**Background**

An online brand for cat owners wants an open-top self-cleaning litter box. Many cats refuse closed boxes, and owners are tired of scooping. The brand ships straight to homes, so breakages, jams and boxes that are hard to wash come back as returns. The maker is a plastics moulder with its own assembly benches.

**Goals**

- After each visit, separate clumps from clean litter without help, store the waste, and leave a level bed in under a minute.
- Work with a 5 kg bed of clumping litter, and store at least 4.5 L of waste.
- Weigh the cat to within 100 g, and report visits and a full waste store to a phone.
- Let the owner take out everything that litter touches in use for washing, with nothing but what lies about in a home.

**Constraints**

- 30,000 a year. Ex-works cost 70 euros, for a shop price near 250.
- Within 550 x 550 mm of floor and 650 mm of height, also while it cleans itself. At most 8.5 kg without litter.
- Entry no higher than 300 mm, through an opening of at least 250 x 250 mm.
- Cats up to 10 kg: 100 N on the front edge of the entry, and 150 N of cat and litter on the floor of the bed. Nothing may give way or turn under them.
- It must not trap a cat or a child's hand, and must stop if a cat comes back.
- Supply: the brand's 12 V, 24 W plug-in adapter, 5.5 x 2.1 mm barrel plug, centre positive. Household appliance safety to IEC 60335-1.
- Indoors, with litter dust, hair and urine.
- Packed, it survives a 600 mm drop.
- Moulds may have side slides, but no collapsing or unscrewing cores. Assembly is by hand, with at most four kinds of screw.

The designer's answer:

**What turns, and what must hold still**

Two loads set the drive. If the whole bed sticks to its container, 5 kg has to be lifted. And when a cat stands on the front edge with the motor off, nothing may move.

I first weigh a level tray with a rake. The waste bin then stands beside the tray: 4.5 L at 350 wide and 100 deep takes 130 mm of the 550, so it fits. But the tines work in the cat's own room, and they must be scraped clean. A bowl that turns over, with a grate inside it, has no tines, and gravity carries the waste to a drawer below. I take the bowl.

It turns backward. Clean litter runs through a grate into a pocket behind a baffle, while clumps roll over both and leave at the rear lip. At 165 degrees that lip hangs about 10 mm from the vertical through the axis, over a 180 x 210 chute. On the way back the litter pushes the grate open and returns. The bowl passes home by 30 degrees to level the bed.

**Stacking drawer, bowl and entry**

The drawer sets the height. Its floor hangs 20 above the ground and its rim is 124.5 high. The mean inside plan is about 184 x 292. Over 102 mm of depth, less a recess at the front, that gives about 5.3 L at the full warning, if the waste lies level. The well for the bowl begins just above, at 149. With a well radius of 211 the axis lies at 360.

A level mouth, 78 above the axis, would put the entry at 438. So the mouth tips forward by 50 degrees at home, and the front lip comes to 360 - 190 sin 50 + 78 cos 50 = 265 mm.

Rollers under the bowl would avoid side bearings. But the mouth removes 135 degrees of the bowl's circumference, which leaves a track of 225. On two rollers 60 degrees apart the bowl could turn by 165, and a cycle swings it through 195. I hang the bowl on two stub axles in side pods. This also helps in the post. If the packing crushes 15 mm in a 600 mm drop, the bowl of about 2.4 kg sees 40 g, or 940 N. Half of that hangs on the overhung end of each axle, which at most doubles it at the inner bush: 940 N on 20 x 11.5 is 4 MPa.

**Holding a cat on the lip**

A stuck bed with its centre 140 from the axis needs 5 x 9.81 x 0.14 = 6.9 N m. The cat needs more: 100 N at 181 mm is 18 N m, but standing still.

A gearmotor on the axis would have to hold all of that, and it would block the middle of the axle, which I want for a light beam. The price points to a small 12 V brushed motor with a worm gearbox, 0.45 N m at 60 rpm, and moulded gears after it. One stage of 24.4:1 from a 12-tooth pinion of module 1 would need a wheel of 293 mm, in a pod of 196. Two stages fit: 12:62 at module 1 and 11:52 at module 2, together 24.4.

- Torque: 0.45 x 24.4 x 0.92² = 9.3 N m. The 2.4 N m above the stuck bed is left for friction and the bowl's own imbalance, about 1.4 if its 2.4 kg lie 60 off the axis.
- Speed: 60 / 24.4 = 2.5 rpm. A cycle of 390 degrees takes 26 s.
- Holding: 18 / 24.4 = 0.74 N m at most reaches the worm, which bears 1.2 and locks itself. There is no other brake.
- Teeth: 18 N m at 52 mm is 350 N, about 26 MPa on the acetal output gear, which is 18 wide, against some 60 at yield. The nylon wheel, 10 wide, takes 3.8 N m at 31 mm, or 123 N: about 33 MPa, against some 100 when moist.
- Power: the current limit of 1.27 A makes 15 W. The electronics take about 2 W more, of the 24.

The pinion is steel, the compound gear glass-filled nylon and the output gear acetal, so unlike materials mesh. Each axle is turned from stainless 304 and runs in two bought plastic bushes. Its hub is moulded over a milled square, and the output gear sits on a second square. Five magnets in that gear pass one Hall sensor and mark the stops, which saves an encoder.

**Bowl, grate and shells**

At 30,000 a year a mould of 40,000 euros adds 1.33 euros a box in the first year, so I mould nearly everything. Bowl and base shells are PC-ABS, 3.5 thick. Together they have about 0.9 m² of skin, so each further millimetre adds a kilogram, and 5 mm walls would pass the mass limit.

The bowl is one moulding. Its straight walls are drafted 1.5 degrees, and slides form the keys on its sides. A silicone liner covers the floor. Air holes under it let it sag at the dump, which frees stuck clumps. Its frame squeezes the edge and is welded to the bowl.

The grate is glass-filled polypropylene with 23 upright slots, 6.8 wide. It swings 70 degrees on a 3 mm rod, which snaps into six clips on the baffle. A spring shuts it with an estimated 150 N mm, against 126 from the grate's weight.

Drawer and bag frame are plain polypropylene. The drawer's wings ride on ledges, and two sprung nubs hold it shut.

**Seeing and weighing the cat**

Load cells under the axles would miss a cat that has its hind feet on the rim. I put one 50 kg half-bridge cell in each of four legs, above a foot that touches nothing else. The legs splay by 10 degrees, so the front cells stand 162 ahead of the centre. A cat on the lip stands 18 beyond them and tips with 1.8 N m. The empty box resists with about 11.

One infrared beam runs through both hollow axles and works at any bowl angle. A second crosses the gap at the rear rim. A radar sits behind the front panel, and another sensor looks down into the drawer. At both ends of its travel the bowl's mouth stays about 150 open over the middle of the rim.

No lead turns with the bowl. Those of the pods run down through the pods' feet into the base, where the main board lies behind the chute under a flame-retardant drip roof. Leads of different kinds have different plugs; only the beams' emitters and receivers share one, with 3.3 V on the same pin.

**Building it and washing it**

Legs with their cells click into the lower shell. Main board, chute seal and panel follow. The upper shell is fitted with both finished pods, held 150 above the base while its leads are plugged in, then lowered and screwed from below. Then the bowl slides into the hubs. Two clear screws, which also pass the beam, lock it there, and the drawer goes in last.

The owner undoes those two with a coin and lifts the bowl out. The well can then be wiped, and a driver reaches the screws of the pod covers. Besides the clear ones, three kinds of screw do for the whole box.

**Check against the brief**

- Size: met, 488 x 498 mm, 555 high at rest and 565 while turning.
- Mass: met, 7.5 kg with the adapter.
- Entry: met, 265 high. The opening is about 336 wide, and 300 from the front wall to the baffle's crease.
- Cycle: met, 26 s of turning. The level bed is to be tested.
- Litter and waste: not shown yet. A stuck bed and the bowl's imbalance take 8.3 of the 9.3 N m, so the friction of bushes, felts and gears must be measured against the 1.0 left. The drawer holds 5.3 L level, but its front 80 mm lies ahead of the chute, and a heap trips the warning sooner; the heaped volume has to be worked out against 4.5 L. Clean separation is to be tested.
- Cat at rest on the lip: met at the worm and the gear teeth. The hubs, the pods' feet and the floor under 150 N are to be tested.
- Washing: met for bowl and drawer, with a coin; missed for the well and its chute, which can only be wiped in place. Before release both need one loose lining that lifts out after the bowl, with openings for the beams at both rims and the drawer's sensor, and the well must grow to keep it clear of the turning bowl.
- Weighing to 100 g, phone reports, trapping, stopping for a cat, litter dust and urine, IEC 60335-1 and the drop: to be tested.
- Supply: met, about 17 W.
- Screws and moulds: met, four kinds with the clear ones, and no such cores.
- Cost: not costed; parts, moulds and assembly must still be priced against the 70 euros. The small motor, the moulded gears and the missing encoder serve it.

Two weak spots can't stay. A jump that puts more than about 1.6 times the cat's weight on the lip passes the worm's 1.2 N m, and the bowl could then turn under the cat. Before release a bolt must lock the bowl at home, sized from measured landing loads. And while the bowl levels the bed, its front lip dips about 50 below the front rim, 6 from the well, where it could catch a hand and no beam looks. Before release a third beam must cross that gap, like the one at the rear. The model still lacks this bolt, the third beam, the loose lining and the larger well.

Three others stay open. At the dump the pocket holds an estimated 4.3 L with its litter level, and only the litter's own slope brings it past 5, so an overfilled bed loses clean litter; the pocket must grow until it holds 5 L level. The grate spring has little in hand and needs more preload or thicker wire. The drawer has no flap, so smell can rise through the chute; the brand has yet to say whether it wants one.

design.py (build123d, millimetres) builds the pieces and their assembly, and ends with product, the parts list, where each made piece names the folder of its shop programs. Its other words: bodies: what moves as one, the first standing still; joins: how the copies of a body hold; joints: a tree, each at 0 in the pose drawn; holds_by: the pair that keeps a setting, or hand, or load; flexible: thin and springy; stops: copies that meet at the end of a range; couples: gears, screws, belts and cables; followers: pushed along until they touch; springs: their two ends; cables: drawn only; order: each copy with the way it comes from, and how far; show: about six seconds of the product at work; comes_out: pulls right out; limbs: a latch, tab or flap that bends as part of its piece; carries: the load of its use; yearly: how many are made in a year; spec: the ratings, loads, sizes and flows of such a product; drives: what moves each axis; tools: tool points with their payload. Part 1 of 3:

FILE: design.py
"""Open-top self-cleaning cat litter box: a sifting bowl between two pods, on a weighing base with a waste drawer."""

import functools
import itertools
import math

from build123d import *


def sin(angle):
    return math.sin(math.radians(angle))


def cos(angle):
    return math.cos(math.radians(angle))


def tan(angle):
    return math.tan(math.radians(angle))


def polar(radius, angle, centre=(0, 0)):
    return (centre[0] + radius * cos(angle), centre[1] + radius * sin(angle))


def bearing(start, end):
    return math.degrees(math.atan2(end[1] - start[1], end[0] - start[0]))


# ---- Mouldings and screws in general
SHELL = 3.5  # wall of the bowl and the base shells
WALL = 2.5  # wall of the other mouldings
RIB = 1.6
COVE, ROOT = WALL / 2, WALL / 4  # radii of inside corners: between walls, and at the roots of ribs and bosses
DRAFT = 1
RIB_DRAFT, CORE_DRAFT, SHUT_OFF = 0.6, 0.55, 3
BIG_SCREW, BIG_LENGTH, BIG_PILOT, BIG_CLEAR, BIG_BOSS = 3.9, 13, 3.1, 4.5, 8.2  # thread-forming
SMALL_SCREW, SMALL_LENGTH, SMALL_PILOT, SMALL_CLEAR, SMALL_BOSS = 2.9, 9.5, 2.3, 3.4, 6.4  # thread-forming
TOWER_BORE, TOWER_D = 9.5, 13.5  # sunk screw towers at their floor
SIDES = (1, -1)

# ---- Bowl: x is its axis, z points out of the mouth, y toward the high rear lip
AXIS_Z = 360
MOUTH_TILT = 50
MOUTH_Z = 78  # from the axis to the mouth's plane
LIP_R, BAND = 190, 66  # half length of the mouth, half width of its straight ends
BOWL_ARCS = ((45, 18), (122, 78))  # radius and end angle of the mouth's corner arcs; a third runs on to the axis
BOWL_DRAFT, LIP_EDGE = 1.5, 1.5
BOWL_DROP = 17  # the round half is centred this far behind the axis, so that its back runs 6.5 from the well at home
BOWL_RIB_X, BOWL_RIB_R, BOWL_RIB_HIGH = 129, 4, 0.9
KEY, KEY_CORNER, KEY_WALL, KEY_PLAY = (84, 76), 8, 2.1, 0.15  # on each side; it slides into the hub from the mouth's side
WINDOW_HEAD, WINDOW_HEAD_T, WINDOW_D, WINDOW_BOSS = 15, 2.2, 12, 17
WINDOW_THREAD, WINDOW_GRIP, WINDOW_PILOT, WINDOW_BORE, COIN_SLOT = 10, 10, 2.4, 5.6, (2.2, 1.4)  # M10, behind a plain pilot
LITTER_DEPTH = 140  # from the axis to the middle of the litter
FILL_DEPTH, FILL_MARK = 102, (40, 1.2, 0.2)  # 5 l; the bed holds 5.8 l to the lip, the room behind baffle and grate 5.5 l
VENT_D, VENT_PITCH, VENT_Y = 5, 11, -75  # air holes under the liner
LINER_T, LINER_BEAD, LINER_SQUEEZE = 2, 3, 0.2
LINER_DEPTH, LINER_TILT = 127, 9  # the edge of its frame lies in a plane this far under the axis
FRAME_T, FRAME_PLAY = 4.2, 0.05  # the weld's bead fills the play
FRAME_FOOT, FRAME_GROOVE, FRAME_WIDTH = 3.5, 8.5, 12  # depths under that plane
FRAME_LANDS = (0.6, 1)  # upright faces that blunt its upper and its lower edge

# ---- Baffle and grate, in the bowl's coordinates
BAFFLE_T, BAFFLE_GAP = 2.6, 0.3
BAFFLE_EDGE = (66, -17)  # y, z of the hinge edge
BAFFLE_LEAN, BAFFLE_SLOPE, CREASE_R = 31.5, 5, 22
BAFFLE_TOP = 74.5  # at the rear wall
MITRE_X, MITRE_RUN, MITRE_R, WING_SWEEP = 138, 0.3, 22, 32  # where the wings fold forward
FLOOR_HALF, FLOOR_RISE, OPENING_HALF = 135, 47, 126  # floor of the pocket beside the grate
TAB_X, TAB_W, TAB_T = (-48, 0, 48), 16, 2.2
BAFFLE_SCREW = (140, 124, -38)  # where its two bosses meet the bowl
LIP_SCREW, LIP_SEAT_D, LIP_SEAT_DEEP = (62, 66), 6.5, 1.5  # x, z of two sunk screws that tie the rear wall to the baffle's top edge
LIP_BOSS_LONG, LIP_BOSS_FLOOR, LIP_BOSS_CORE, LIP_CORE_UP = 10, 1.5, (3.2, 2), 4  # their bosses, each cored out between its screw and the baffle
KNUCKLE_X, NOTCH_W, NOTCH_HIGH = (-102, 0, 102), 16, 13.5
HINGE_UP, HINGE_BACK = 8, 6  # from the baffle's edge and face
ROD_D, ROD_LENGTH, ROD_CHAMFER = 3, 238, 0.4  # cold-drawn wire
CLIP_T, CLIP_JAW, CLIP_THROAT, SEAT_T, SEAT_LENGTH = 2.5, 1.3, 2.55, 2, 16
GRATE_LEAN, GRATE_T, GRATE_SWING = 7, 3.5, 70
GRATE_TOP, GRATE_LENGTH, GRATE_HALF, GRATE_TAPER, GRATE_CORNER, GRATE_EAR = 10.8, 178, 123, 3, 70, 132
GRATE_RIM, CHEEK_T, CHEEK_DEEP = 3.2, 3.4, 80
CHEEK_LIP = 0.6  # radius of the cheeks' edges along the bowl's wall
EAR_ROWS, EAR_ROOM = (14, 17, 23, 47), 4.6  # from the hinge; the pocket's floor leaves this room behind each ear
BACK_RIBS, BACK_RIB_T, BACK_RIB_DEEP, BACK_RIB_ROOT = (21.5, 146.5), 2.6, 9, 1.1  # from the hinge
ARM_RELIEF, ARM_LUG, ARM_LUG_X, ARM_LUG_T = 11.5, (7, 17), 129, 4  # the cheeks' arms, whose lugs end the grate's swing
SLOTS, SLOT_PITCH, SLOT_W, SLOT_FROM, SLOT_TO = 23, 10.1, 6.8, 38.5, 143
CROSS_PITCH, CROSS_LENGTH, CROSS_W, CROSS_ROWS = 44, 40, 9, (28.5, 154, 168.5)
KNUCKLE_D, KNUCKLE_W = 8, 15
SPRING_WIRE, SPRING_R, SPRING_PITCH, SPRING_TURNS, SPRING_X = 1.3, 2.6, 1.7, 36, 12.5
SPRING_PRELOAD = 190  # degrees; it shuts the grate with 150 N mm, against 126 at most from the grate's weight
SPRING_LEG, SPRING_DIP, SPRING_TIP, SPRING_BEND = 8, 29, 8, 2
SPRING_TAIL, SPRING_RISE, SPRING_HOOK, RIB_PAST_HOOK = 16, 50, 6, 3  # its long leg rises at this angle, and hooks over a rib of the baffle

# ---- Pods: z runs outward along the bowl's axis from the pod's inner face, y is up
POD_X, POD_R, POD_WIDTH, POD_EDGE, POD_RIM, POD_DRAFT = 177, 98, 67, 4, 1.5, 0.6
FRAME_R, FRAME_FACE, RECESS_R, RECESS_Z = POD_R - WALL - 0.8, 1.5, 71, 8
FRAME_FLOOR = RECESS_Z + WALL
DISH_R, DISH_Z = 21, 15.5
FOOT_HALF, FOOT_TOP, FOOT_BOTTOM, FOOT_OUT, FOOT_CORNER = 40, -84, -112, 29, 1.5
FOOT_SCREWS = ((-30, 13.5), (30, 13.5), (-17, 23), (17, 23))  # x, z
LEAD_HOLE = (16, 11)  # passes the plugs
COVER_SCREWS, COVER_JOINT = [polar(83, a) for a in (30, 178, 322)], 48  # a driver reaches them once the bowl is lifted out
HUB_R, HUB_Z, HUB_RIM, HUB_END, SOCKET_D = 69.5, -0.7, 6.5, 11.5, 26
RAIL_HIGH, RAIL_T = 6.3, 3.4  # the hub's channel for the bowl's key
AXLE_D, AXLE_TAIL, AXLE_BORE, AXLE_PLAY = 20, 12, 6, 0.15
AXLE_FLATS, MASTER_FLAT = 14.5, 6.25  # squares for hub and gear; one flat lies nearer to the axis, so that the gear goes on one way only
ANCHOR_D, ANCHOR_Z, ANCHOR_W = 17, 4.5, 3  # a groove through the corners, which the hub's plastic fills
AXLE_COUNTERBORE, AXLE_TAP_DEEP, AXLE_DRILL, AXLE_DRILL_DEEP = (10.5, 2.8), 13, 8.5, 16.5
MAIN_BUSH, TAIL_BUSH = (20, 23, 11.5, 30, 1.5), (12, 14, 9, 20, 1)  # bore, outside, length, flange and its thickness
BUSH_PRESS = 0.05  # a bore closes by no more than this, which leaves 0.1 of play
MAIN_BUSH_Z = DISH_Z + MAIN_BUSH[2] - MAIN_BUSH[4]
CIRCLIP_T, GROOVE_D, GROOVE_W = 1, 11.5, 1.1  # DIN 471 12 x 1
FELT_D, FELT_BORE, FELT_T = 31, 18.5, 3.2  # grips the axle, and is squeezed to 2.5 between hub and bush
BRIDGE_Z, BRIDGE_RIB, BRIDGE_JOINT = 46, 4, 22
BRIDGE_SCREWS = [polar(63, a) for a in (0, 195, 300)]
AXLE_START, AXLE_END, AXLE_FLOAT = HUB_Z, 57.5, 0.7  # it floats this far each way, for the mouldings' tolerances
AXLE_SHOULDER = BRIDGE_Z - TAIL_BUSH[4] - AXLE_FLOAT
CIRCLIP_Z = BRIDGE_Z - TAIL_BUSH[4] + TAIL_BUSH[2] + AXLE_FLOAT

# ---- Drive, in the right pod
BOWL_RANGE, LEVEL_ANGLE, DUMP_ANGLE = (-100, 200), -30, 165  # at both ends the mouth stays 150 open over the base's rim
# The worm box is 1:160 and bears 1.2 N m. A 10 kg cat on the lip puts 0.63 N m on it, and 26 MPa on the output gear's teeth.
MOTOR_RPM, MOTOR_TORQUE, MOTOR_LIMIT, STAGE_YIELD = 60, 0.45, 0.48, 0.92
FAST_MODULE, PINION_TEETH, WHEEL_TEETH, FAST_SHIFT = 1, 12, 62, 0.35
SLOW_MODULE, SMALL_TEETH, OUTPUT_TEETH, SLOW_SHIFT = 2, 11, 52, 0.35
BACKLASH, TOOTH_DRAFT = 0.25, 0.55  # the gears of each pair are drafted opposite ways, so that their flanks lie parallel
RATIO = WHEEL_TEETH / PINION_TEETH * OUTPUT_TEETH / SMALL_TEETH
FAST_CENTRES, SLOW_CENTRES = FAST_MODULE * (PINION_TEETH + WHEEL_TEETH) / 2, SLOW_MODULE * (SMALL_TEETH + OUTPUT_TEETH) / 2
PINION_AT = (-22, 70.5)
PINION_R = math.hypot(*PINION_AT)
COMPOUND_ANGLE = bearing((0, 0), PINION_AT) + math.degrees(math.acos((PINION_R**2 + SLOW_CENTRES**2 - FAST_CENTRES**2) / (2 * PINION_R * SLOW_CENTRES)))
COMPOUND_AT = polar(SLOW_CENTRES, COMPOUND_ANGLE)
PINION_Z, PINION_W = 12.6, 10.8
WHEEL_Z, WHEEL_W, WHEEL_WEB, SMALL_W, COMPOUND_HUB_Z = 13, 10, 3, 22.1, 18.2
THRUST_D, THRUST_T = 12, 0.6  # under the bridge, round the gear pin
OUTPUT_Z, OUTPUT_W, OUTPUT_RIM, OUTPUT_WEB = 26.3, 18, 45.5, (7.5, 10.5)
OUTPUT_HUB, SQUARE_PLAY = 3.8, 0.06  # its wall round the axle's square, and the room at each flat
PIN_D, PIN_LENGTH, PIN_Z = 8, 45, 10
MAGNET_D, MAGNET_T, MAGNET_R, HALL_ANGLE = 8, 3, 36, 40
MAGNET_SUNK, MAGNET_LIP, NIB_W = 0.8, 7.6, 2.4  # each snaps in behind two nibs, the drawer's behind a ring
STOP_R, LUG_WIDE, STOP_ANGLE, STOP_PAST = (36, 43.5), 4.5, 20, 3  # the wall on the frame, which the gear's lug meets just past each end of the range
STOP_T, BUTTRESS_Z = 2.4, OUTPUT_Z - 2  # that wall and its buttresses, which end under the gear
LUG_ANGLE = STOP_ANGLE + BOWL_RANGE[1] + (360 - BOWL_RANGE[1] + BOWL_RANGE[0]) / 2
MOTOR_Z, BRACKET_T = 28, 1.5
BOX_L, BOX_W, BOX_H, BOX_END, CAN_D, CAN_L = 46, 32, 25, 14.5, 24.4, 31  # 46 x 32 worm gearbox, 370 motor
SHAFT_D, SHAFT_OUT, SHAFT_FLAT, SHAFT_FLAT_L, MOTOR_BUSH_D = 6, 14, 5.5, 11, 10
MOTOR_HOLES, MOTOR_THREAD, MOTOR_THREAD_DEEP = [(x, y) for x in (-25, 8) for y in (-9, 9)], 3, 5
BRACKET_OUTLINE = ((-48, 80), (-39, 66), (-35, 56.5), (16, 56.5), (31, 46), (40, 51), (32, 80), (20, 92), (-14, 92.5), (-38, 85.5))
BRACKET_SCREWS, BRACKET_PIPS, PIP_D = ((-40.5, 79), (17, 87), (32, 53)), ((-9, 86), (24, 66)), 3

# ---- Base: its plan is three tangent arcs a quarter
BASE_FRONT = 247  # half of its depth
PLAN_ARCS = ((330, 25), (128, 80))  # radius and end angle of the front and corner arcs
BASE_BOTTOM, SEAM_Z, TONGUE = 129, 192, 2.5
BELLY_R, BELLY_EDGE = 150, 25  # the lower shell's side, and its edge to the underside
TOP_STEP = 40
TOP_ROWS = {52: (227, 229, 237, 256, 284, 299, 296), 156: (234, 236, 242, 256, 275, 288, 292), 260: (239, 242, 249, 259, 269, 278, 288)}  # y: heights of the rim from x = 0 in steps
TOP_EDGE, WELL_EDGE, BASE_DRAFT = 9, 5, 1.5
WELL_R, WELL_ARCS = 211, ((60, 18), (125, 70))  # clears the turning bowl by 3 and more
SADDLE_PLAY = 0.3
CHUTE, CHUTE_Y, CHUTE_CORNER, CHUTE_Z, CHUTE_DRAFT = (180, 210), -5, 25, 150.7, 2
CHANNEL_HALF, CHANNEL_Z, CHANNEL_END = 111.5, 145.5, 128
ROOF_Z = CHANNEL_Z + WALL
LEDGE_Y, LEDGE_LENGTH, LEDGE_X, LEDGE_Z = (-140, -55, 25, 85), 40, 105.5, 142
SHELL_SCREWS = [(s * x, y) for s in SIDES for x, y in ((62, -150), (135, -75), (150, 0), (135, 75), (70, 148))]
SHELL_JOINT = 180
FLOOR_RIBS, FLOOR_RIB_TOP = (-102, -38, 38, 102), 146
SEAL_T, SEAL_W, SEAL_CORNER = 4, 8, 3  # squeezed by a third
PANE, PANE_T, PANE_CORNER, BEAM_NOTCH = (26, 15), 0.8, 1, (18, 10.5)
LEVEL_EYE, LEVEL_LEAN = (139, 172.5), 25  # y, z; it looks down into the drawer, and reports waste that comes within 20 of the rim
NIP_BEAM, NIP_PANE_X, NIP_BOARD_X = (183, 251), 132, 145  # y, z of the beam across the gap between bowl and rear rim
TROUGH_FROM, TROUGH_Z = 70, 245.5  # the dents that let that beam out of the rim

# ---- Panel: z points forward from the base's front, y is up
PANEL, LENS, PANEL_PROUD, PANEL_DEEP, LENS_T, LENS_SEAT = (295, 49), (280, 34), 4, 8, 2, 0.1
LENS_TAB, LENS_TAB_DEEP, TAB_ROOM = (12, 1.4), 2.5, 1.2  # the lens is gated on this tab, which stands free in a window of the surround
PANEL_SCREW_X, PANEL_SCREW_Y, PANEL_POST_Y = 90, -7, -216
KEY_X, KEY_PAD_D, KEY_PAD_HIGH = 50, 12, 12
RADAR = (20, 20, 1.2)

# ---- Legs: z is the leg's own axis, 0 at the middle of its socket
LEG_AT, LEG_Z, LEG_LEAN, LEG_HEADING = (155, 143), 145, 10, 55
LEG_SOLE_D, LEG_D, LEG_WALL, LEG_TOP, LEG_NECK = 45, 47.6, 2.2, 17, -19
LEG_RINGS = ((-10, 54.35), (10, 53.9))  # height and diameter, level in the socket
LEG_ROOT = 0.8  # the fillet at the roots of the rings and the floor
LEG_ARMS, BARB_Z, BARB_R = (10, 14), 7, 27.8  # two widths, so that a leg goes in one way only
SOCKET_BORE, SOCKET_TOP, CELL_LEAD_HOLE = 54.6, 172, 11
SOLE_Z, LEG_FLOOR = 2, -126  # the leg's rim hangs this far over the ground; its floor roofs the load cell
FOOT_PAD_D, FOOT_PAD_T, PLUNGER_D, PLUNGER_HIGH = 32, 2, 34, 4
CELL, CELL_T, CELL_HIGH, CELL_BUTTON = 28, 2.5, 8, 10  # one in each foot, so that no slide or guide shares the weight
CELL_Z = FOOT_PAD_T + WALL + CELL_HIGH - CELL_T
HOOK_W, HOOK_T, HOOK_BARB, CELL_RIB_X = 6, 1.6, 0.6, 8

# ---- Drawer: z = 0 is its underside
DRAWER_Y, DRAWER_Z, DRAWER_T = -47, 20, 2.3
TUB_ROWS, TUB_CORNER, TUB_EDGE = ((0, 182), (64, 189), (104, 197.5)), 20, 14  # height, width
RIM_W, RIM_TOP, RIM_CORNER, DRAWER_LONGER = 208, 124.5, 10, 108  # it is this much longer than wide
WING_HALF, WING_FROM = 110.5, -122
DRAWER_MAGNET = (60, 167)
DETENT_AT, DETENT_ROOT, DETENT_W, DETENT_SLOT, NUB, NUB_HIGH = (97, 165.5), 77, 7.5, 2.5, 6, 2  # spring tongues in the rear wing
OVAL, OVAL_Z, OVAL_FRONT, OVAL_LENGTH, OVAL_T, OVAL_KEY = (68, 32), 16, -149, 58, 1.5, 44
OVAL_EDGE = 2.5  # round its closed end
ARCH_PLAY, ARCH_FOOT, ARCH_STEP, CATCH_X = 0.3, 73, 12, 35.8
CARTRIDGE, CARTRIDGE_RIB_X = (60, 25.5), 15
CARTRIDGE_LENGTH, CUP_FLANGE, CUP_BEAD, DRAWER_PULL = 40, 2.5, 0.24, 330

# ---- Boards
BOARD_T, BOARD_HOLE = 1.6, 3.2
MAIN_BOARD, MAIN_AT, MAIN_HOLES = (100, 70), (0, 194, 150), [(x, y) for x in (-44, 44) for y in (-29, 29)]
JACK_X, JACK_MOUTH, JACK_AXIS, JACK_HOLE = -24, 40, 6.5, 13  # barrel socket 5.5 x 2.1
JACK_TAGS = ((0, -13.7, 0), (0, -7.7, 0), (-4.7, -10.7, 90))  # slots for its tags, from its mouth
HOOD_Z, HOOD_T, HOOD_SKIRT = 20, 2, 5
TOUCH_BOARD, TOUCH_HOLES, TOUCH_Z = (128, 26), ((-30, 0), (30, 0)), -11.5
BEAM_BOARD, BEAM_EYE, BEAM_HOLES, BEAM_Z = (36, 30), 8, ((-14, 0), (14, 0)), 59  # the eye is the origin, this far from the top edge
LEVEL_PITCH = 9  # between the level board's lamp and its receiver
HALL_BOARD, HALL_HOLE_X, HALL_PIP_X, HALL_PIP_D, HALL_STAND = (38, 16), 9, 17, 2.2, 6  # the sensor is the origin, 5 from one end
# Each kind of lead has a plug of its own. JST XH 2: motor. JST PH 2: beams, with 3.3 V on pin 2; 3: load cells; 4: Hall sensors; 5: level sensor; 7: panel.
PLUG_Z = BOARD_T + 2.4  # where each socket's mouth lies on its board, and the way it faces
MAIN_PLUGS = {"motor": ((50, 18.5), 0), "bowl Hall": ((50, 8.5), 0), "bowl receiver": ((50, -0.7), 0), "cell 1": ((50, -8.9), 0), "cell 2": ((50, -18.1), 0),
              "panel": ((-50, 13.5), 180), "bowl emitter": ((-50, 1.3), 180), "cell 3": ((-50, -6.9), 180), "cell 4": ((-50, -16.1), 180),
              "level": ((-30, -35), 270), "drawer Hall": ((30, -35), 270)}
BEAM_PLUG, HALL_PLUG, TOUCH_PLUG = ((0, BEAM_EYE - BEAM_BOARD[1]), 270), ((26, -HALL_BOARD[1] / 2), 270), (-18, -8)
TRUNK_X, TRUNK_REAR, BRIDGE_COMB = 180, (95, 184), (52, -20)  # where combs hold the leads
TOP_COMBS, TOP_COMB_HIGH, TOP_COMB_GAP = (((152, 92), 40), ((106, 146), 25)), 16, 3.6  # under the well: place and turn
LOOP_AT, LOOP_R = (95, 188), 24  # the slack of the top's leads


# ---- Shapes that many pieces use
def peg(at, d, z0, z1, draft=RIB_DRAFT):
    """A round boss or cored hole, d across at z0, that narrows toward z1 (or widens, with a negative draft)."""
    plane, high = Plane((*at, z0), z_dir=(0, 0, z1 - z0)), abs(z1 - z0)
    return Solid.make_cone(d / 2, d / 2 - high * tan(draft), high, plane) if draft else Solid.make_cylinder(d / 2, high, plane)


def outline(size, corner=0):
    """A rectangle with rounded corners; a corner of half its height makes it oblong."""
    with BuildSketch() as shape:
        if not corner:
            Rectangle(*size)
        elif corner > size[1] / 2 - 0.01:
            SlotOverall(*size)
        else:
            RectangleRounded(*size, corner)
    return shape.wire()


def grown(size, by):
    return (size[0] + 2 * by, size[1] + 2 * by)


def slab(at, size, z0, z1, draft=RIB_DRAFT, corner=0, turn=0):
    """A rib, pad or pocket of that size at z0, that narrows toward z1 (or widens, with a negative draft)."""
    lean = abs(z1 - z0) * tan(draft)
    ends = ((z0, outline(size, corner)), (z1, outline(grown(size, -lean), corner and corner - lean)))
    return Solid.make_loft([Location((*at, z), (0, 0, turn)) * wire for z, wire in ends], ruled=True)


def rib(start, end, z0, z1, thick=RIB):
    middle = ((start[0] + end[0]) / 2, (start[1] + end[1]) / 2)
    return slab(middle, (math.dist(start, end), thick), z0, z1, turn=bearing(start, end))


def comb(at, turn, z0, z1, gap, thick=RIB):
    """Two fingers in a row along turn, with a gap between them for leads."""
    return [slab(polar(s * (gap + 5) / 2, turn, at), (5, thick), z1, z0, -RIB_DRAFT, turn=turn) for s in SIDES]


def block(x, y, z):
    """A plain box between the given pairs of coordinates."""
    return Solid.make_box(*(abs(b - a) for a, b in (x, y, z)), Plane((min(x), min(y), min(z))))


def lying(shape, z):
    """The edges that lie flat at that height."""
    return shape.edges().filter_by(lambda edge: all(abs((edge @ t).Z - z) < 1e-4 for t in (0, 0.3, 0.7)))


def eased(solid, z, radius):
    """A pad or pocket with its edges at that height rounded."""
    return solid.fillet(radius, lying(solid, z)) if radius else solid


def blended(body, other, radius, mode=Mode.ADD):
    """Two solids joined, or the second cut from the first, with a fillet where their skins meet."""
    with BuildPart() as both:
        add(body)
        add(other, mode=mode)
        fillet(both.edges(Select.NEW), radius)
    return both.part


def root_section(half, high, draft, radius):
    """Half the section of a boss or rib that is half wide at its foot, y = 0, where a fillet runs out into the floor."""
    with BuildSketch() as section:
        Polygon((0, -0.5), (half + radius + 0.1, -0.5), (half + radius + 0.1, -0.02), (half, -0.02), (half - high * tan(draft), high), (0, high), align=None)
        fillet(section.vertices().sort_by_distance((half, 0))[0], radius)
    return section.face()


def rooted(at, d, top, floor, draft=RIB_DRAFT, radius=ROOT):
    """A round boss, d across at its top, with a fillet round its root."""
    section = root_section(d / 2 + (top - floor) * tan(draft), top - floor, draft, radius)
    return Pos(*at, floor) * Solid.revolve(Plane.XZ * section, 360, Axis.Z)


def rooted_rib(start, end, floor, top, thick=RIB, radius=ROOT):
    """A rib with a fillet along each side of its root."""
    long, high = math.dist(start, end), abs(top - floor)
    with BuildPart() as bar:
        with BuildSketch(Plane.YZ):
            add(root_section(thick / 2, high, RIB_DRAFT, radius))
            mirror(about=Plane.YZ)
        extrude(amount=long)
        add(slab((long / 2, 0), (long, 20), -0.5, high + 1), mode=Mode.INTERSECT)
    return Plane((*start, floor), x_dir=polar(1, bearing(start, end)), z_dir=(0, 0, top - floor)) * bar.part


def mouth_hole(at, d, z0, z1, lead=0.5, seat=8):
    """A cored hole from z0 to z1 with a lead-in chamfer at z0. Its far end is a straight seat; before that it is drafted."""
    deep = abs(z1 - z0)
    run = deep - seat if deep > seat + 1 else 0
    mouth = d / 2 + run * tan(CORE_DRAFT)
    section = [(0, 0), (mouth + lead, 0), (mouth, lead), *([(d / 2, run)] if run else []), (d / 2, deep), (0, deep)]
    return Plane((*at, z0), z_dir=(0, 0, z1 - z0)) * Solid.revolve(Face(Wire.make_polygon([(r, 0, z) for r, z in section])), 360, Axis.Z)


def pilot(at, d, z0, z1):
    """The drafted hole for a thread-forming screw, d across where the screw grips."""
    way, mouth = math.copysign(1, z1 - z0), d + 0.1
    return peg(at, mouth, z0, z1, CORE_DRAFT).fuse(peg(at, mouth + 0.8, z0, z0 + way * 0.6, 45))


def tower_bore(at, wall, joint, mouth):
    """The well of a sunk screw, grown by wall; its tower ends at joint."""
    floor = joint - WALL + wall
    return eased(peg(at, TOWER_BORE + 1.6 * wall, floor, mouth, -DRAFT), floor, 0 if wall else WALL / 2.5)


def chain(radius, band, arcs):
    """Tangent arcs that start level at (band, radius) and turn down toward +x: centre, radius, start and end angle of each."""
    point, angle, out = (band, radius), 0, []
    for r, end in arcs:
        r = r or point[1] / cos(angle)
        centre = (point[0] - r * sin(angle), point[1] - r * cos(angle))
        out.append((centre, r, angle, end))
        point, angle = (centre[0] + r * sin(end), centre[1] + r * cos(end)), end
    return out


def on_arc(arc, angle, inset=0):
    return polar(arc[1] - inset, 90 - angle, arc[0])


def arc_edges(arcs, inset, sx=1, sy=1):
    return [Edge.make_three_point_arc(*((sx * x, sy * y) for x, y in (on_arc(arc, a, inset) for a in (arc[2], (arc[2] + arc[3]) / 2, arc[3])))) for arc in arcs]


def half_edges(arcs, inset, sy):
    """A chain, its mirror image across x = 0, and the straight between them."""
    x, y = on_arc(arcs[0], 0, inset)
    return [*([Edge.make_line((-x, sy * y), (x, sy * y))] if x > 1e-6 else []), *arc_edges(arcs, inset, 1, sy), *arc_edges(arcs, inset, -1, sy)]


def swept(arcs, profile):
    """The solid that a side profile, a wire of (inset, height) points, encloses as it runs round a chain and its mirror images."""
    band, faces = arcs[0][0][0], []

    def section(arc, angle, sx, sy):
        (x, y), inward = on_arc(arc, angle), Vector(-sx * sin(angle), -sy * cos(angle))
        return (Plane((sx * x, sy * y, 0), x_dir=inward, z_dir=inward.cross(Vector(0, 0, 1))) * profile).edges()

    for sx, sy, arc in itertools.product(SIDES, SIDES, arcs):
        first = arc[2] if arc[2] or band else -arc[3]  # an arc that is centred on an axis spans two quarters
        last = arc[3] if arc[3] < 90 else 180 - arc[2]
        if (first >= 0 or sx > 0) and (last <= 90 or sy > 0):
            faces += [Face.revolve(edge, last - first, Axis((sx * arc[0][0], sy * arc[0][1], 0), (0, 0, -sx * sy))) for edge in section(arc, first, sx, sy)]
    if band:
        faces += [Face.extrude(edge, (2 * band, 0, 0)) for sy in SIDES for edge in section(arcs[0], 0, -1, sy)]
    ends = [Face(Wire([*half_edges(arcs, p.X, 1), *half_edges(arcs, p.X, -1)])).moved(Pos(0, 0, p.Y)) for p in (profile @ 0, profile @ 1)]
    return Solid(Shell(faces + ends))


def over_x(arcs, x, inset=0):
    """The point of such a chain at x, and its angle there."""
    arc = next((a for a in arcs if x <= on_arc(a, a[3], inset)[0]), arcs[-1])
    angle = math.degrees(math.asin(max(x - arc[0][0], 0) / (arc[1] - inset)))
    return (x, on_arc(arc, angle, inset)[1]), angle


def gear_outline(module, teeth, shift, thin):
    """Involute teeth of 20 degrees with round roots, the first on +x, drawn thinner all round by thin."""
    pitch = module * teeth / 2
    base, tip, root = pitch * cos(20), pitch + module * (1 + shift) - thin, pitch - module * (1.25 - shift) - thin
    involute = lambda r: math.tan(a := math.acos(min(base / r, 1))) - a
    thick = module * (math.pi / 2 + 2 * shift * tan(20)) - BACKLASH / 2 - 2 * thin / cos(20)
    foot = root + 0.3 * module
    flank = [(r, math.degrees(thick / 2 / pitch + involute(pitch) - involute(r))) for r in (foot + (tip - foot) * k / 5 for k in range(6))]
    edges, step = [], 360 / teeth
    for at in (k * step for k in range(teeth)):
        edges += [Edge.make_spline([Vector(polar(r, at - a)) for r, a in flank], parameters=list(range(6))),
                  Edge.make_line(polar(tip, at - flank[-1][1]), polar(tip, at + flank[-1][1])),
                  Edge.make_spline([Vector(polar(r, at + a)) for r, a in flank[::-1]], parameters=list(range(6))),
                  Edge.make_three_point_arc(polar(foot, at + flank[0][1]), polar(root, at + step / 2), polar(foot, at + step - flank[0][1]))]
    return Wire(edges)


def toothed(module, teeth, z0, z1, shift, true_at):
    """A drafted spur gear that thins from z0 to z1, and has its true size at the height true_at."""
    return Solid.make_loft([Pos(0, 0, z) * gear_outline(module, teeth, shift, (abs(z - z0) - abs(true_at - z0)) * tan(TOOTH_DRAFT)) for z in (z0, z1)], ruled=True)


def flats(z0, z1, master, play=0):
    """The room between four flats of the axle; the one toward +y stands at master."""
    half = AXLE_FLATS / 2 + play
    return block((-half, half), (-half, master + play), (z0, z1))


# ---- Bowl
MOUTH = chain(LIP_R, BAND, (*BOWL_ARCS, (None, 90)))
EQUATOR = (MOUTH_Z + BOWL_DROP) * tan(BOWL_DRAFT)  # the drafted walls stand in by this where the round half begins
BOWL_R = LIP_R - EQUATOR
BOWL_SIDE = on_arc(MOUTH[-1], 90, MOUTH_Z * tan(BOWL_DRAFT))[0]  # on the axis
KEY_TOP = POD_X + HUB_Z
BOWL_MIDDLE = Pos(0, 0, -BOWL_DROP)
TAB_Z = BAFFLE_TOP - 0.6 - TAB_T / 2
LIP_WALL = LIP_R - SHELL - (MOUTH_Z - LIP_SCREW[1]) * tan(BOWL_DRAFT)  # the rear wall's inner face, at the lip screws
LIP_SEAT = LIP_WALL + SHELL - LIP_SEAT_DEEP
LIP_SCREWS = [(s * LIP_SCREW[0], LIP_SCREW[1]) for s in SIDES]
ALONG_Y = Plane((0, 0, 0), x_dir=(-1, 0, 0), z_dir=(0, 1, 0))  # for features that run along +y; its y is the piece's z
LEVEL = Rot(-MOUTH_TILT, 0, 0)  # the product's directions, seen from the bowl


def bowl_side(side):
    return Plane((0, 0, 0), x_dir=(0, side, 0), z_dir=(side, 0, 0))


@functools.cache
def drum(inset):
    """The round half of the bowl, that far inside its skin."""
    side = on_arc(MOUTH[-1], 90, EQUATOR + inset)[0]
    return BOWL_MIDDLE * Solid.revolve(Face(Wire([*half_edges(MOUTH, EQUATOR + inset, -1), Edge.make_line((-side, 0), (side, 0))])), 180, Axis.X)


@functools.cache
def bowl_body(inset=0):
    """The bowl as a solid, that far inside its skin; a room runs 1 past the mouth."""
    top = MOUTH_Z + bool(inset)
    flare = Wire([Edge.make_line((EQUATOR + inset, -BOWL_DROP), (inset - (top - MOUTH_Z) * tan(BOWL_DRAFT), top))])
    return drum(inset).fuse(swept(MOUTH, flare))


def bowl_rib(side):
    """A bead that runs from the front lip under the bowl, and fades out below the rear lip."""
    (x, y), angle = over_x(MOUTH, BOWL_RIB_X)
    low, high, sunk = ((side * (x - i * sin(angle)), i * cos(angle) - y) for i in (BOWL_RIB_R - BOWL_RIB_HIGH + more for more in (EQUATOR, 0, BOWL_RIB_HIGH + 0.3)))
    ring = lambda at, z: Pos(*at, z) * Rot(0, 0, -90 * side) * Wire.make_circle(BOWL_RIB_R)
    front, rear = (Solid.make_loft([ring(low, -BOWL_DROP), ring(top, z)], ruled=True) for top, z in ((high, MOUTH_Z), (sunk, MOUTH_Z - 3)))
    return [front, rear.mirror(Plane.XZ), BOWL_MIDDLE * Solid.revolve(Face(ring(low, 0)), 180, Axis.X)]


def screw_niche(side, wall=0):
    """The dent in the bowl's rear corner that takes a baffle screw's head."""
    x, y, z = BAFFLE_SCREW
    return slab((side * x, y + WALL + 20), grown((11, 40), wall), z + 6 + wall, -115, -RIB_DRAFT, corner=2 + wall)


def rear_holes():
    """Slots for the baffle's tabs and holes for its screws."""
    x, y, z = BAFFLE_SCREW
    return [*(block((t - TAB_W / 2 - 0.3, t + TAB_W / 2 + 0.3), (LIP_R - 8, LIP_R + 5), (TAB_Z - TAB_T / 2 - 0.1, TAB_Z + TAB_T / 2 + 0.1)) for t in TAB_X),
            *(ALONG_Y * peg((s * x, z), BIG_CLEAR, y - 2, y + 6, 0) for s in SIDES),
            *(ALONG_Y * peg(at, SMALL_CLEAR, LIP_WALL - 2, LIP_R, 0).fuse(peg(at, LIP_SEAT_D, LIP_SEAT, LIP_R + 5, -DRAFT)) for at in LIP_SCREWS)]


def window_hole(side):
    return bowl_side(side) * peg((0, 0), WINDOW_D + 0.3, BOWL_SIDE - SHELL - 1, KEY_TOP + 0.5, -CORE_DRAFT)


def bowl_key():
    """A rim with a cross of ribs and a boss for the beam window, standing on the bowl's side."""
    root = BOWL_SIDE - 9
    rim = eased(slab((0, 0), KEY, KEY_TOP, root, -RIB_DRAFT, KEY_CORNER), KEY_TOP, COVE) - slab((0, 0), grown(KEY, -KEY_WALL), KEY_TOP, root, RIB_DRAFT, KEY_CORNER - KEY_WALL)
    cross = [slab((0, 0), size, KEY_TOP - 0.3, root, -RIB_DRAFT) for size in ((KEY[0] - KEY_WALL, RIB), (RIB, KEY[1] - KEY_WALL))]
    return rim.fuse(*cross, peg((0, 0), WINDOW_BOSS, KEY_TOP, root, -RIB_DRAFT))


def fill_mark():
    """A fine line inside the front wall, at the level of the full bed."""
    long, high, deep = FILL_MARK
    z = ((BOWL_R - SHELL) * sin(MOUTH_TILT) - FILL_DEPTH) / cos(MOUTH_TILT)
    wall = LIP_R - SHELL - (MOUTH_Z - z) * tan(BOWL_DRAFT)
    return block((-long / 2, long / 2), (-wall - deep, 1 - wall), (z - high / 2, z + high / 2))


def make_bowl():
    with BuildPart() as bowl:
        add(bowl_body())
        fillet(bowl.faces().filter_by(Plane.XY).sort_by(Axis.Z)[-1].edges(), LIP_EDGE)
        for side in SIDES:
            add(bowl_rib(side))
            add(bowl_side(side) * bowl_key())
        add(bowl_body(SHELL).cut(*(screw_niche(s, WALL) for s in SIDES)), mode=Mode.SUBTRACT)
        add([screw_niche(s) for s in SIDES], mode=Mode.SUBTRACT)
        add([*map(window_hole, SIDES), *rear_holes(), fill_mark()], mode=Mode.SUBTRACT)
        with BuildSketch(Plane.XY.offset(-BOWL_R - BOWL_DROP)):
            with Locations(*[(VENT_PITCH * (i + j / 2), VENT_Y + VENT_PITCH * j * cos(30)) for i in range(-2, 3) for j in range(-2, 3) if abs(i + j) < 3]):
                Circle(VENT_D / 2)
        extrude(amount=40, mode=Mode.SUBTRACT)
    return bowl.part


LINER_IN_BOWL = Rot(LINER_TILT - MOUTH_TILT, 0, 0)


def liner_body(inset, top=0, bottom=100):
    """The bowl's room, that far inside its wall, between two depths under the frame's edge."""
    return LINER_IN_BOWL.inverse() * bowl_body(SHELL + inset) & block((-220, 220), (-220, 220), (-LINER_DEPTH - bottom, -LINER_DEPTH - top))


def upright(inset, depth, way):
    """The outline of that room at that depth, drawn so far straight up (or down)."""
    return Solid.extrude(liner_body(inset, 0, depth).faces().filter_by(Plane.XY).sort_by(Axis.Z)[0], (0, 0, way))


def inside_bead(depth):
    """All that lies inside the upright shoulder of the liner's bead, which begins at that depth."""
    return upright(LINER_T * (1 - LINER_SQUEEZE), depth, depth + 1)


def make_floor_liner():
    """A soft dish with a bead all round its edge. Air from the vents lets it sag at the dump, which frees stuck clumps."""
    shoulder = FRAME_GROOVE - 0.3
    with BuildPart() as liner:
        add(liner_body(0, FRAME_FOOT + 0.5))
        add(liner_body(LINER_BEAD), mode=Mode.SUBTRACT)
        add(liner_body(LINER_T, shoulder), mode=Mode.SUBTRACT)
        add(liner_body(LINER_T) & inside_bead(shoulder), mode=Mode.SUBTRACT)
    return liner.part


def make_liner_frame():
    """Its foot is welded to the bowl all round. Its groove and its lip squeeze the liner's bead and edge by a fifth, so nothing gets under the liner."""
    top, low = FRAME_LANDS[0], FRAME_WIDTH - FRAME_LANDS[1]
    with BuildPart() as frame:
        add([liner_body(FRAME_PLAY, top, FRAME_WIDTH), upright(FRAME_PLAY, top, top)])
        add([liner_body(FRAME_T, -1, low), upright(FRAME_T, low, -2)], mode=Mode.SUBTRACT)
        lip = liner_body(LINER_T * (1 - LINER_SQUEEZE), FRAME_GROOVE).fuse(inside_bead(FRAME_GROOVE), liner_body(LINER_BEAD * (1 - LINER_SQUEEZE)))
        add(block((-220, 220), (-220, 220), (-LINER_DEPTH - FRAME_WIDTH - 1, -LINER_DEPTH - FRAME_FOOT)) - lip, mode=Mode.SUBTRACT)
    return frame.part


WINDOW_SHANK = KEY_TOP - BOWL_SIDE + SHELL + 0.3


def make_beam_window():
    """A clear shoulder screw that locks the bowl's key to the axle, and passes the infrared beam. A coin undoes it. z = 0 is its shoulder."""
    top = WINDOW_SHANK + WINDOW_HEAD_T
    with BuildPart() as window:
        add(peg((0, 0), WINDOW_HEAD, WINDOW_SHANK, top, 5))
        fillet(window.edges().filter_by(GeomType.CIRCLE).sort_by(Axis.Z)[-1], 1)
        add([peg((0, 0), WINDOW_D, WINDOW_SHANK, 0), peg((0, 0), WINDOW_THREAD, 0, -WINDOW_GRIP, CORE_DRAFT)])
        chamfer(window.edges().filter_by(GeomType.CIRCLE).sort_by(Axis.Z)[0], 0.8)
        add(peg((0, 0), WINDOW_BORE + 0.4, -WINDOW_GRIP, WINDOW_SHANK - 0.8, CORE_DRAFT), mode=Mode.SUBTRACT)
        add(slab((0, 0), (WINDOW_HEAD - 3.5, COIN_SLOT[0]), top - COIN_SLOT[1], top, -2), mode=Mode.SUBTRACT)
    return window.part


def on_baffle(up, back):
    """y and z of a point that far up the baffle's face from its edge, and that far behind the face."""
    return (BAFFLE_EDGE[0] + up * sin(BAFFLE_LEAN) + back * cos(BAFFLE_LEAN), BAFFLE_EDGE[1] + up * cos(BAFFLE_LEAN) - back * sin(BAFFLE_LEAN))


HINGE = on_baffle(HINGE_UP, HINGE_BACK)
NOTCH_TOP = on_baffle(NOTCH_HIGH, 0)
POCKET_FLOOR = BAFFLE_EDGE[0] * sin(MOUTH_TILT) + BAFFLE_EDGE[1] * cos(MOUTH_TILT)  # its underside, above the axis
GRATE_IN_BOWL = Location((0, *HINGE), (90 - GRATE_LEAN, 0, 0))


@functools.cache
def pocket_front(wall):
    """All that lies behind the baffle's crease and wings, that far inside their faces."""
    top = lambda y: BAFFLE_TOP - wall / cos(BAFFLE_SLOPE) + (y - LIP_R + SHELL) * tan(BAFFLE_SLOPE)
    y0, z0 = on_baffle(0, wall)
    up = (top(y0) - z0) / (cos(BAFFLE_LEAN) - sin(BAFFLE_LEAN) * tan(BAFFLE_SLOPE))
    turn = 90 - BAFFLE_LEAN - BAFFLE_SLOPE
    run, corner, low = (CREASE_R - wall) * tan(turn / 2), on_baffle(up, wall), on_baffle(-100, wall)
    points = [low, on_baffle(up - run, wall), corner, polar(run, BAFFLE_SLOPE, corner), (260 + wall, top(260 + wall)), (260 + wall, low[1])]

    def section(side, out):
        ahead = out * tan(WING_SWEEP)
        p = [Vector(side * (MITRE_X - MITRE_RUN * (z - BAFFLE_EDGE[1]) + out), y - ahead, z - ahead * tan(BAFFLE_SLOPE)) for y, z in points]
        return Wire([Edge.make_line(p[0], p[1]), Edge.make_bezier(*p[1:4], weights=[1, cos(turn / 2), 1]), *(Edge.make_line(p[k], p[(k + 1) % 6]) for k in (3, 4, 5))])

    front = Solid.make_loft([section(-1, 70), section(-1, 0), section(1, 0), section(1, 70)], ruled=True)
    creases = [edge for side in SIDES for edge in section(side, 0).edges()[:3]]
    return front.fillet(MITRE_R + wall, [min(front.edges(), key=lambda e: (e @ 0.5 - crease @ 0.5).length) for crease in creases])


def pocket_floor(wall):
    """All that lies above the level floor of the pocket, which rises toward the bowl's sides."""
    floor = POCKET_FLOOR + wall
    half = FLOOR_HALF - wall * tan(FLOOR_RISE / 2)
    right = [(half, floor), (half + 100, floor + 100 * tan(FLOOR_RISE)), (half + 100, 320)]
    with BuildPart() as above:
        with BuildSketch(Plane.XZ):
            Polygon(*right, *[(-x, z) for x, z in right[::-1]], align=None)
        extrude(amount=320, both=True)
    return LEVEL * above.part


def pocket_hollow():
    """The room behind the baffle and the grate's opening in its floor, coved where the floor meets the face and along its creases."""
    opening = block((-OPENING_HALF, OPENING_HALF), (0, 300), (-200, 0)).fuse(block((-GRATE_EAR - 0.6, GRATE_EAR + 0.6), (0, HINGE[0] + EAR_ROOM), (-200, 0)))
    hollow = pocket_front(BAFFLE_T) & pocket_floor(BAFFLE_T).fuse(opening)
    corners = [hollow.vertices().sort_by_distance((s * FLOOR_HALF, *BAFFLE_EDGE))[0] for s in SIDES]
    return hollow.fillet(COVE, hollow.edges().filter_by(lambda edge: min(edge.distance_to(corner) for corner in corners) < 0.01))


def hinge_clip(x):
    """Two jaws on the baffle's back that snap over the hinge rod."""
    y, z = HINGE
    half, throat = ROD_D / 2 + CLIP_JAW, CLIP_THROAT / 2
    with BuildPart() as clip:
        with BuildSketch(Plane.YZ.offset(x)):
            with Locations((y, z)):
                Polygon((-10, -half - 0.15), (2.6, -half), (2.6, half), (-10, half + 0.15), align=None)
                Circle(ROD_D / 2, mode=Mode.SUBTRACT)
                Polygon((-11, -0.65), (0, -0.8), (0, -throat), (1.2, -throat), (2.7, -throat - 0.6), (2.7, throat + 0.6), (1.2, throat), (0, throat), (0, 0.8), (-11, 0.65), align=None, mode=Mode.SUBTRACT)
        extrude(amount=CLIP_T / 2, both=True)
    return clip.part & pocket_front(1)


def hinge_seat(x):
    """A rib on the baffle's back that takes the rod's thrust off the clips when the grate meets its stop."""
    y, z = HINGE
    return ALONG_Y * slab((-x, z + ROD_D / 2 + 0.05 + SEAT_LENGTH / 2), (SEAT_T, SEAT_LENGTH), y - 5, y + 8) & pocket_front(1)


def spring_rib():
    """The spring's long leg hooks over this rib and the rod bears under it, so the spring pulls on no clip. It also keeps the coil in its place on the rod."""
    hook, root = (GRATE_IN_BOWL * Pos(spring_path()[0][-1] @ 0)).position, HINGE[0] - 5
    low, top = HINGE[1] + ROD_D / 2 + 0.05, hook.Z - SPRING_WIRE / 2 + (hook.Y - root) * tan(RIB_DRAFT)
    return ALONG_Y * slab((-hook.X - SEAT_T / 2, (low + top) / 2), (SEAT_T, top - low), root, hook.Y + RIB_PAST_HOOK) & pocket_front(1)


def baffle_tabs():
    return [block((x - TAB_W / 2, x + TAB_W / 2), (LIP_R - 9, LIP_R - 0.6), (TAB_Z - TAB_T / 2, TAB_Z + TAB_T / 2)) for x in TAB_X]


def lip_boss(x, z):
    """A boss that hangs from the baffle's top. Its screw keeps the seam shut when the litter bears on the rear wall; its inner end is drafted for a slide."""
    end = LIP_WALL - LIP_BOSS_LONG
    with BuildPart() as boss:
        add(ALONG_Y * slab((x, z + SMALL_BOSS), (3 * SMALL_BOSS, SMALL_BOSS), LIP_R, end - 2, -RIB_DRAFT, SMALL_BOSS / 2, 90))
        split(bisect_by=Plane((0, end, z), z_dir=(0, cos(SHUT_OFF), sin(SHUT_OFF))))
    return boss.part & pocket_front(1)

def make_baffle():
    x, y, z = BAFFLE_SCREW
    lip_floor = LIP_WALL - LIP_BOSS_LONG + LIP_BOSS_FLOOR
    with BuildPart() as baffle:
        add(pocket_front(0) & pocket_floor(0))
        add(pocket_hollow(), mode=Mode.SUBTRACT)
        add([lip_boss(*at) for at in LIP_SCREWS])
        fillet(baffle.edges(Select.NEW), ROOT)
        add(bowl_body(SHELL + BAFFLE_GAP), mode=Mode.INTERSECT)
        add([block((k - NOTCH_W / 2, k + NOTCH_W / 2), (BAFFLE_EDGE[0] - 10, BAFFLE_EDGE[0] + 20), (-70, NOTCH_TOP[1])) for k in KNUCKLE_X], mode=Mode.SUBTRACT)
        add(baffle_tabs())
        beside = NOTCH_W / 2 + 0.3
        add([hinge_clip(k + s * (beside + CLIP_T / 2 + (SEAT_T + 1.4) * bool(k))) for k in KNUCKLE_X for s in SIDES])
        add([hinge_seat(k + s * (beside + SEAT_T / 2)) for k in KNUCKLE_X if k for s in SIDES])
        add(spring_rib())
        add([ALONG_Y * slab((s * (ROD_LENGTH / 2 + 0.2 + RIB / 2), HINGE[1]), (RIB, 5), HINGE[0] - 9, HINGE[0] + 2) & pocket_front(1) for s in SIDES])  # ends of the rod
        inside = pocket_front(1) & pocket_floor(1) & bowl_body(SHELL + BAFFLE_GAP + 0.2)
        add([screw_niche(s, WALL + BAFFLE_GAP) for s in SIDES], mode=Mode.SUBTRACT)
        add([ALONG_Y * slab((s * x, z + 33), (RIB, 60), HINGE[0] + 30, 55, -RIB_DRAFT) & inside for s in SIDES])  # tie the floor and the screws to the face
        fillet(baffle.edges(Select.NEW), ROOT)
        add([ALONG_Y * peg((s * x, z), BIG_BOSS, y - 0.12, 85, -RIB_DRAFT) & pocket_floor(1) for s in SIDES])
        add([ALONG_Y * slab((s * (x - 28), HINGE[1] + 21), (56, RIB), HINGE[0] + 20, 55, -RIB_DRAFT) & inside for s in SIDES])  # lead the hinge's load to those ribs
        add([ALONG_Y * pilot((s * x, z), BIG_PILOT, y - 0.12, y - 28.5) for s in SIDES], mode=Mode.SUBTRACT)
        add([ALONG_Y * peg(at, SMALL_BOSS - 0.6, LIP_WALL - 1, LIP_R) & bowl_body(SHELL) for at in LIP_SCREWS])  # pads that bear on the wall
        add([ALONG_Y * pilot(at, SMALL_PILOT, LIP_WALL + 0.1, lip_floor) for at in LIP_SCREWS], mode=Mode.SUBTRACT)
        add([ALONG_Y * slab((across, up + LIP_CORE_UP), LIP_BOSS_CORE, LIP_WALL, lip_floor, corner=ROOT) for across, up in LIP_SCREWS], mode=Mode.SUBTRACT)
    return baffle.part


def grate_outline(inset, arms=False):
    with BuildSketch() as shape:
        low = GRATE_LENGTH - inset
        half = lambda v: GRATE_HALF - inset - (v - GRATE_TOP) * tan(GRATE_TAPER)
        right = [(half(low), -low), (half(GRATE_TOP), -GRATE_TOP), *([(half(GRATE_TOP), 2 * ARM_LUG[1])] if arms else [])]
        Polygon(*right, *[(-x, y) for x, y in right[::-1]], align=None)
        fillet(shape.vertices().group_by(Axis.Y)[0], GRATE_CORNER - inset)
    return shape.face()


def spring_path():
    """The grate spring's wire in the grate's coordinates: a bent tip under the middle knuckle, the coil, and a long leg with a hook for the baffle's rib."""
    end = GRATE_LEAN + SPRING_RISE - 180
    turns = SPRING_TURNS + (end + SPRING_DIP) / 360
    coil = Plane((SPRING_X, 0, 0), x_dir=(0, cos(SPRING_DIP), -sin(SPRING_DIP)), z_dir=(1, 0, 0)) * Edge.make_helix(SPRING_PITCH, SPRING_PITCH * turns, SPRING_R)
    leg, tail = (Vector(0, way.Y, way.Z).normalized() for way in (coil % 0, coil % 1))  # both lie square to the rod
    enter, leave, tip = coil @ 0 - (leg + coil % 0) / 2, coil @ 1 + (tail + coil % 1) / 2, Vector(1, 0, 0)
    knee, elbow = enter - leg * (SPRING_LEG - 1), leave + tail * (SPRING_TAIL - 1)
    start, hook = knee - (leg + tip) * SPRING_BEND, elbow + (tail + tip) * SPRING_BEND
    return [Edge.make_line(start - tip * SPRING_TIP, start), Edge.make_tangent_arc(start, tip, knee), Edge.make_line(knee, enter), Edge.make_tangent_arc(enter, leg, coil @ 0),
            coil, Edge.make_tangent_arc(coil @ 1, coil % 1, leave), Edge.make_line(leave, elbow), Edge.make_tangent_arc(elbow, tail, hook), Edge.make_line(hook, hook + tip * SPRING_HOOK)], turns


def make_grate_spring():
    path, _ = spring_path()
    half_turns = [path[4].trim(k / (2 * SPRING_TURNS), (k + 1) / (2 * SPRING_TURNS)) for k in range(2 * SPRING_TURNS)]
    with BuildPart() as spring:
        with BuildSketch(Plane(path[0] @ 0, z_dir=path[0] % 0)):
            Circle(SPRING_WIRE / 2)
        sweep(path=Wire([*path[:4], *half_turns, *path[5:]]))
    return spring.part


def knuckle_bores():
    return [Plane.YZ * peg((0, 0), ROD_D + 0.3, k - KNUCKLE_W / 2 - 1, k + KNUCKLE_W / 2 + 1, 0) for k in KNUCKLE_X if k]


def over_floor(high):
    """All that lies more than high above the pocket's floor when the grate is wide open, in the grate's coordinates."""
    return (GRATE_IN_BOWL * Rot(-GRATE_SWING, 0, 0)).inverse() * LEVEL * block((-200, 200), (-300, 300), (POCKET_FLOOR + BAFFLE_T + high, 300))


def arm_front():
    """The room in front of the cheeks' arms: a relief that passes the baffle's edge, and a slope down to the lugs."""
    relief = slab((0, 50 - GRATE_TOP + 0.8), (300, 100), -ARM_RELIEF, 5, -SHUT_OFF - 1)
    return relief.fuse(over_floor(ARM_LUG_T) & block((-145, 145), (0, 80), (-80, 0)))


def make_grate():
    """z points forward, y up; the origin is on the hinge."""
    half, room = GRATE_T / 2, lambda gap: GRATE_IN_BOWL.inverse() * bowl_body(SHELL + gap)
    tip = spring_path()[0][0]
    with BuildPart() as grate:
        with BuildSketch(Plane.XY.offset(-half)):
            add(grate_outline(0))
            for s in SIDES:
                ear = zip((GRATE_HALF - 4, GRATE_EAR, GRATE_EAR, GRATE_HALF + 1.5, GRATE_HALF - 4), (EAR_ROWS[0], *EAR_ROWS))
                Polygon(*[(s * x, -v) for x, v in ear][::-s], align=None)
            with Locations(*[(k, -GRATE_TOP / 2 - 2) for k in KNUCKLE_X]):
                Rectangle(KNUCKLE_W, GRATE_TOP)
        extrude(amount=GRATE_T)
        cheek = lambda a, b: Solid.make_loft([Pos(0, 0, z) * grate_outline(i, True).outer_wire() for z, i in ((0, a), (-CHEEK_DEEP, b))], ruled=True)
        foot = [(GRATE_HALF - 0.3 - CHEEK_T / 2 - (v - GRATE_TOP) * tan(GRATE_TAPER), -v) for v in (GRATE_TOP + 0.5, GRATE_LENGTH - GRATE_CORNER)]
        add([rooted_rib(*((s * x, y) for x, y in foot), -half, 0.3 - GRATE_T, CHEEK_T - 0.1, BACK_RIB_ROOT) & cheek(1.5, 1.5) for s in SIDES])  # fillets at the cheeks' roots
        with BuildSketch() as slots:
            with Locations((0, -(SLOT_FROM + SLOT_TO) / 2)):
                with GridLocations(SLOT_PITCH, 0, SLOTS, 1):
                    SlotOverall(SLOT_TO - SLOT_FROM, SLOT_W, rotation=90)
            for row in CROSS_ROWS:
                count = 3 if row < SLOT_FROM else 2
                for k in range(count):
                    longer = CROSS_PITCH * (k == count - 1)  # the last one runs on to the rim
                    with Locations(*[(s * ((k + 0.5) * CROSS_PITCH + longer / 2), -row) for s in SIDES]):
                        SlotOverall(CROSS_LENGTH + longer, CROSS_W)
            add(grate_outline(GRATE_RIM), mode=Mode.INTERSECT)
        extrude(amount=GRATE_T, both=True, mode=Mode.SUBTRACT)
        # cheeks that close the gap to the bowl's wall
        lean, (start, end) = CHEEK_DEEP * tan(CORE_DRAFT), ARM_LUG
        side = [(-SLOT_TO - 9, 1), (-SLOT_TO - 8, -90), (-52, -90), (end, -50), (end + 0.6, 1)]
        reach = Solid.extrude(Face(Wire.make_polygon([(-140, y, z) for y, z in side])), (280, 0, 0))
        cheeks = (cheek(0.3, 0.3 + lean) - cheek(0.3 + CHEEK_T, 0.3 + CHEEK_T - lean)) & reach & room(1)
        cheeks = [part.fillet(CHEEK_LIP, part.edges().sort_by_distance((0, -GRATE_LENGTH / 2, -CHEEK_DEEP))[:1]) for part in cheeks.solids()]
        lugs = [slab((s * (ARM_LUG_X + GRATE_HALF - 2) / 2, (start + end) / 2), (ARM_LUG_X - GRATE_HALF + 2, end - start), -14, -60) & over_floor(0.01) for s in SIDES]
        add([part - arm_front() for part in (*cheeks, *lugs)])
        add([rooted_rib((-140, -v), (140, -v), -half, -BACK_RIB_DEEP, BACK_RIB_T, BACK_RIB_ROOT) & cheek(1.5, 1.5) & room(1) for v in BACK_RIBS])
        add([slab((s * CROSS_PITCH, GRATE_RIM / 2 - GRATE_LENGTH), (10, GRATE_RIM - 0.6), 0, -20) & room(0.01) for s in SIDES])  # feet on the bowl's wall
        add([Plane.YZ * peg((0, 0), KNUCKLE_D, k - KNUCKLE_W / 2, k + KNUCKLE_W / 2, 0) for k in KNUCKLE_X])
        add(slab((0, (tip @ 1).Y + SPRING_WIRE / 2 + half), (KNUCKLE_W - 2, GRATE_T + 0.2), 0, (tip @ 1).Z - 1.5))  # tail for the spring
        add(knuckle_bores(), mode=Mode.SUBTRACT)
        add([Plane.YZ * peg((0, 0), ROD_D + 0.3, -NOTCH_W, NOTCH_W, 0), block((-NOTCH_W, NOTCH_W), (-ROD_D / 2 - 0.15, ROD_D / 2 + 0.15), (0, KNUCKLE_D))], mode=Mode.SUBTRACT)
    return grate.part


def make_hinge_rod():
    with BuildPart() as rod:
        Cylinder(ROD_D / 2, ROD_LENGTH)
        chamfer(rod.edges().filter_by(GeomType.CIRCLE), ROD_CHAMFER)
    return rod.part


def make_hub():
    """The dark disc between bowl and pod, moulded over its axle. Its rim runs in the frame's recess as a dust labyrinth.

    Its channel takes the bowl's key, and is open toward the mouth, +y."""
    back, top = HUB_Z + WALL, HUB_Z - RAIL_HIGH
    wide, long = grown(KEY, KEY_PLAY)
    outer = wide / 2 + RAIL_T
    with BuildPart() as hub:
        add(peg((0, 0), 2 * HUB_R, HUB_Z, HUB_RIM, DRAFT))
        add(eased(peg((0, 0), 2 * HUB_R - 4, HUB_RIM, back, DRAFT), back, COVE), mode=Mode.SUBTRACT)
        add(peg((0, 0), SOCKET_D, HUB_END, back, -DRAFT))
        fillet(lying(hub, back).sort_by(SortBy.LENGTH)[0], COVE)
        add([rooted_rib(polar(SOCKET_D / 2 - 1, a), polar(HUB_R - 1, a), back, HUB_RIM - 0.3) for a in range(0, 360, 30)])
        add([rib(polar(SOCKET_D / 2 - 1, a), polar(DISH_R - 2, a), back, HUB_END - 1.5, 2) for a in range(15, 360, 60)])
        rails = slab((0, -RAIL_T / 2), (2 * outer, long + RAIL_T), HUB_Z, top, corner=RAIL_T)
        lead_in = Solid.make_loft([Pos(0, long / 2, z) * Wire.make_polygon([(-wide / 2 - 2.2 - more, 1), (-wide / 2 + 1 - more, -7), (wide / 2 - 1 + more, -7), (wide / 2 + 2.2 + more, 1)]) for z, more in ((HUB_Z, 0), (top, 0.1))], ruled=True)
        add(rails.cut(slab((0, 10), (wide, long + 20), HUB_Z, top, -RIB_DRAFT, KEY_CORNER / 2), lead_in))
        fillet(hub.faces().filter_by(Plane.XY).group_by(Axis.Z)[1][0].inner_wires()[0].edges(), COVE)
        add(Pos(0, 0, AXLE_START) * axle_body(), mode=Mode.SUBTRACT)
    return hub.part


@functools.cache
def axle_body():
    """The stub axle without its bore. z = 0 is the end that lies flush in the hub."""
    shoulder, end, groove = AXLE_SHOULDER - AXLE_START, AXLE_END - AXLE_START, CIRCLIP_Z - AXLE_START
    with BuildPart() as axle:
        add([peg((0, 0), AXLE_D - AXLE_PLAY, 0, shoulder, 0), peg((0, 0), AXLE_TAIL - AXLE_PLAY, shoulder, end, 0)])
        rims = axle.edges().filter_by(GeomType.CIRCLE).group_by(Axis.Z)
        chamfer([rims[1].sort_by(SortBy.RADIUS)[-1], rims[2][0]], 0.5)
        for d, z, wide in ((GROOVE_D, groove + CIRCLIP_T - GROOVE_W, GROOVE_W), (ANCHOR_D, ANCHOR_Z, ANCHOR_W)):
            add(peg((0, 0), AXLE_D + 2, z, z + wide, 0) - peg((0, 0), d, z, z + wide, 0), mode=Mode.SUBTRACT)
        for span, master in zip(axle_flats(), (AXLE_FLATS / 2, MASTER_FLAT)):
            add(peg((0, 0), AXLE_D + 2, *span, 0) - flats(*span, master), mode=Mode.SUBTRACT)
    return axle.part


def make_stub_axle():
    """Hollow, for the infrared beam, and tapped for the beam window."""
    point = AXLE_DRILL_DEEP + (AXLE_DRILL - AXLE_BORE) / 2 * tan(20)
    with BuildPart() as axle:
        add(axle_body())
        add([peg((0, 0), AXLE_BORE, 0, AXLE_END - AXLE_START, 0), peg((0, 0), WINDOW_THREAD, 0, AXLE_TAP_DEEP, 0), peg((0, 0), AXLE_COUNTERBORE[0], 0, AXLE_COUNTERBORE[1], 0)], mode=Mode.SUBTRACT)
        add([peg((0, 0), AXLE_DRILL, 0, AXLE_DRILL_DEEP, 0), peg((0, 0), AXLE_DRILL, AXLE_DRILL_DEEP, point, 70)], mode=Mode.SUBTRACT)
    return axle.part
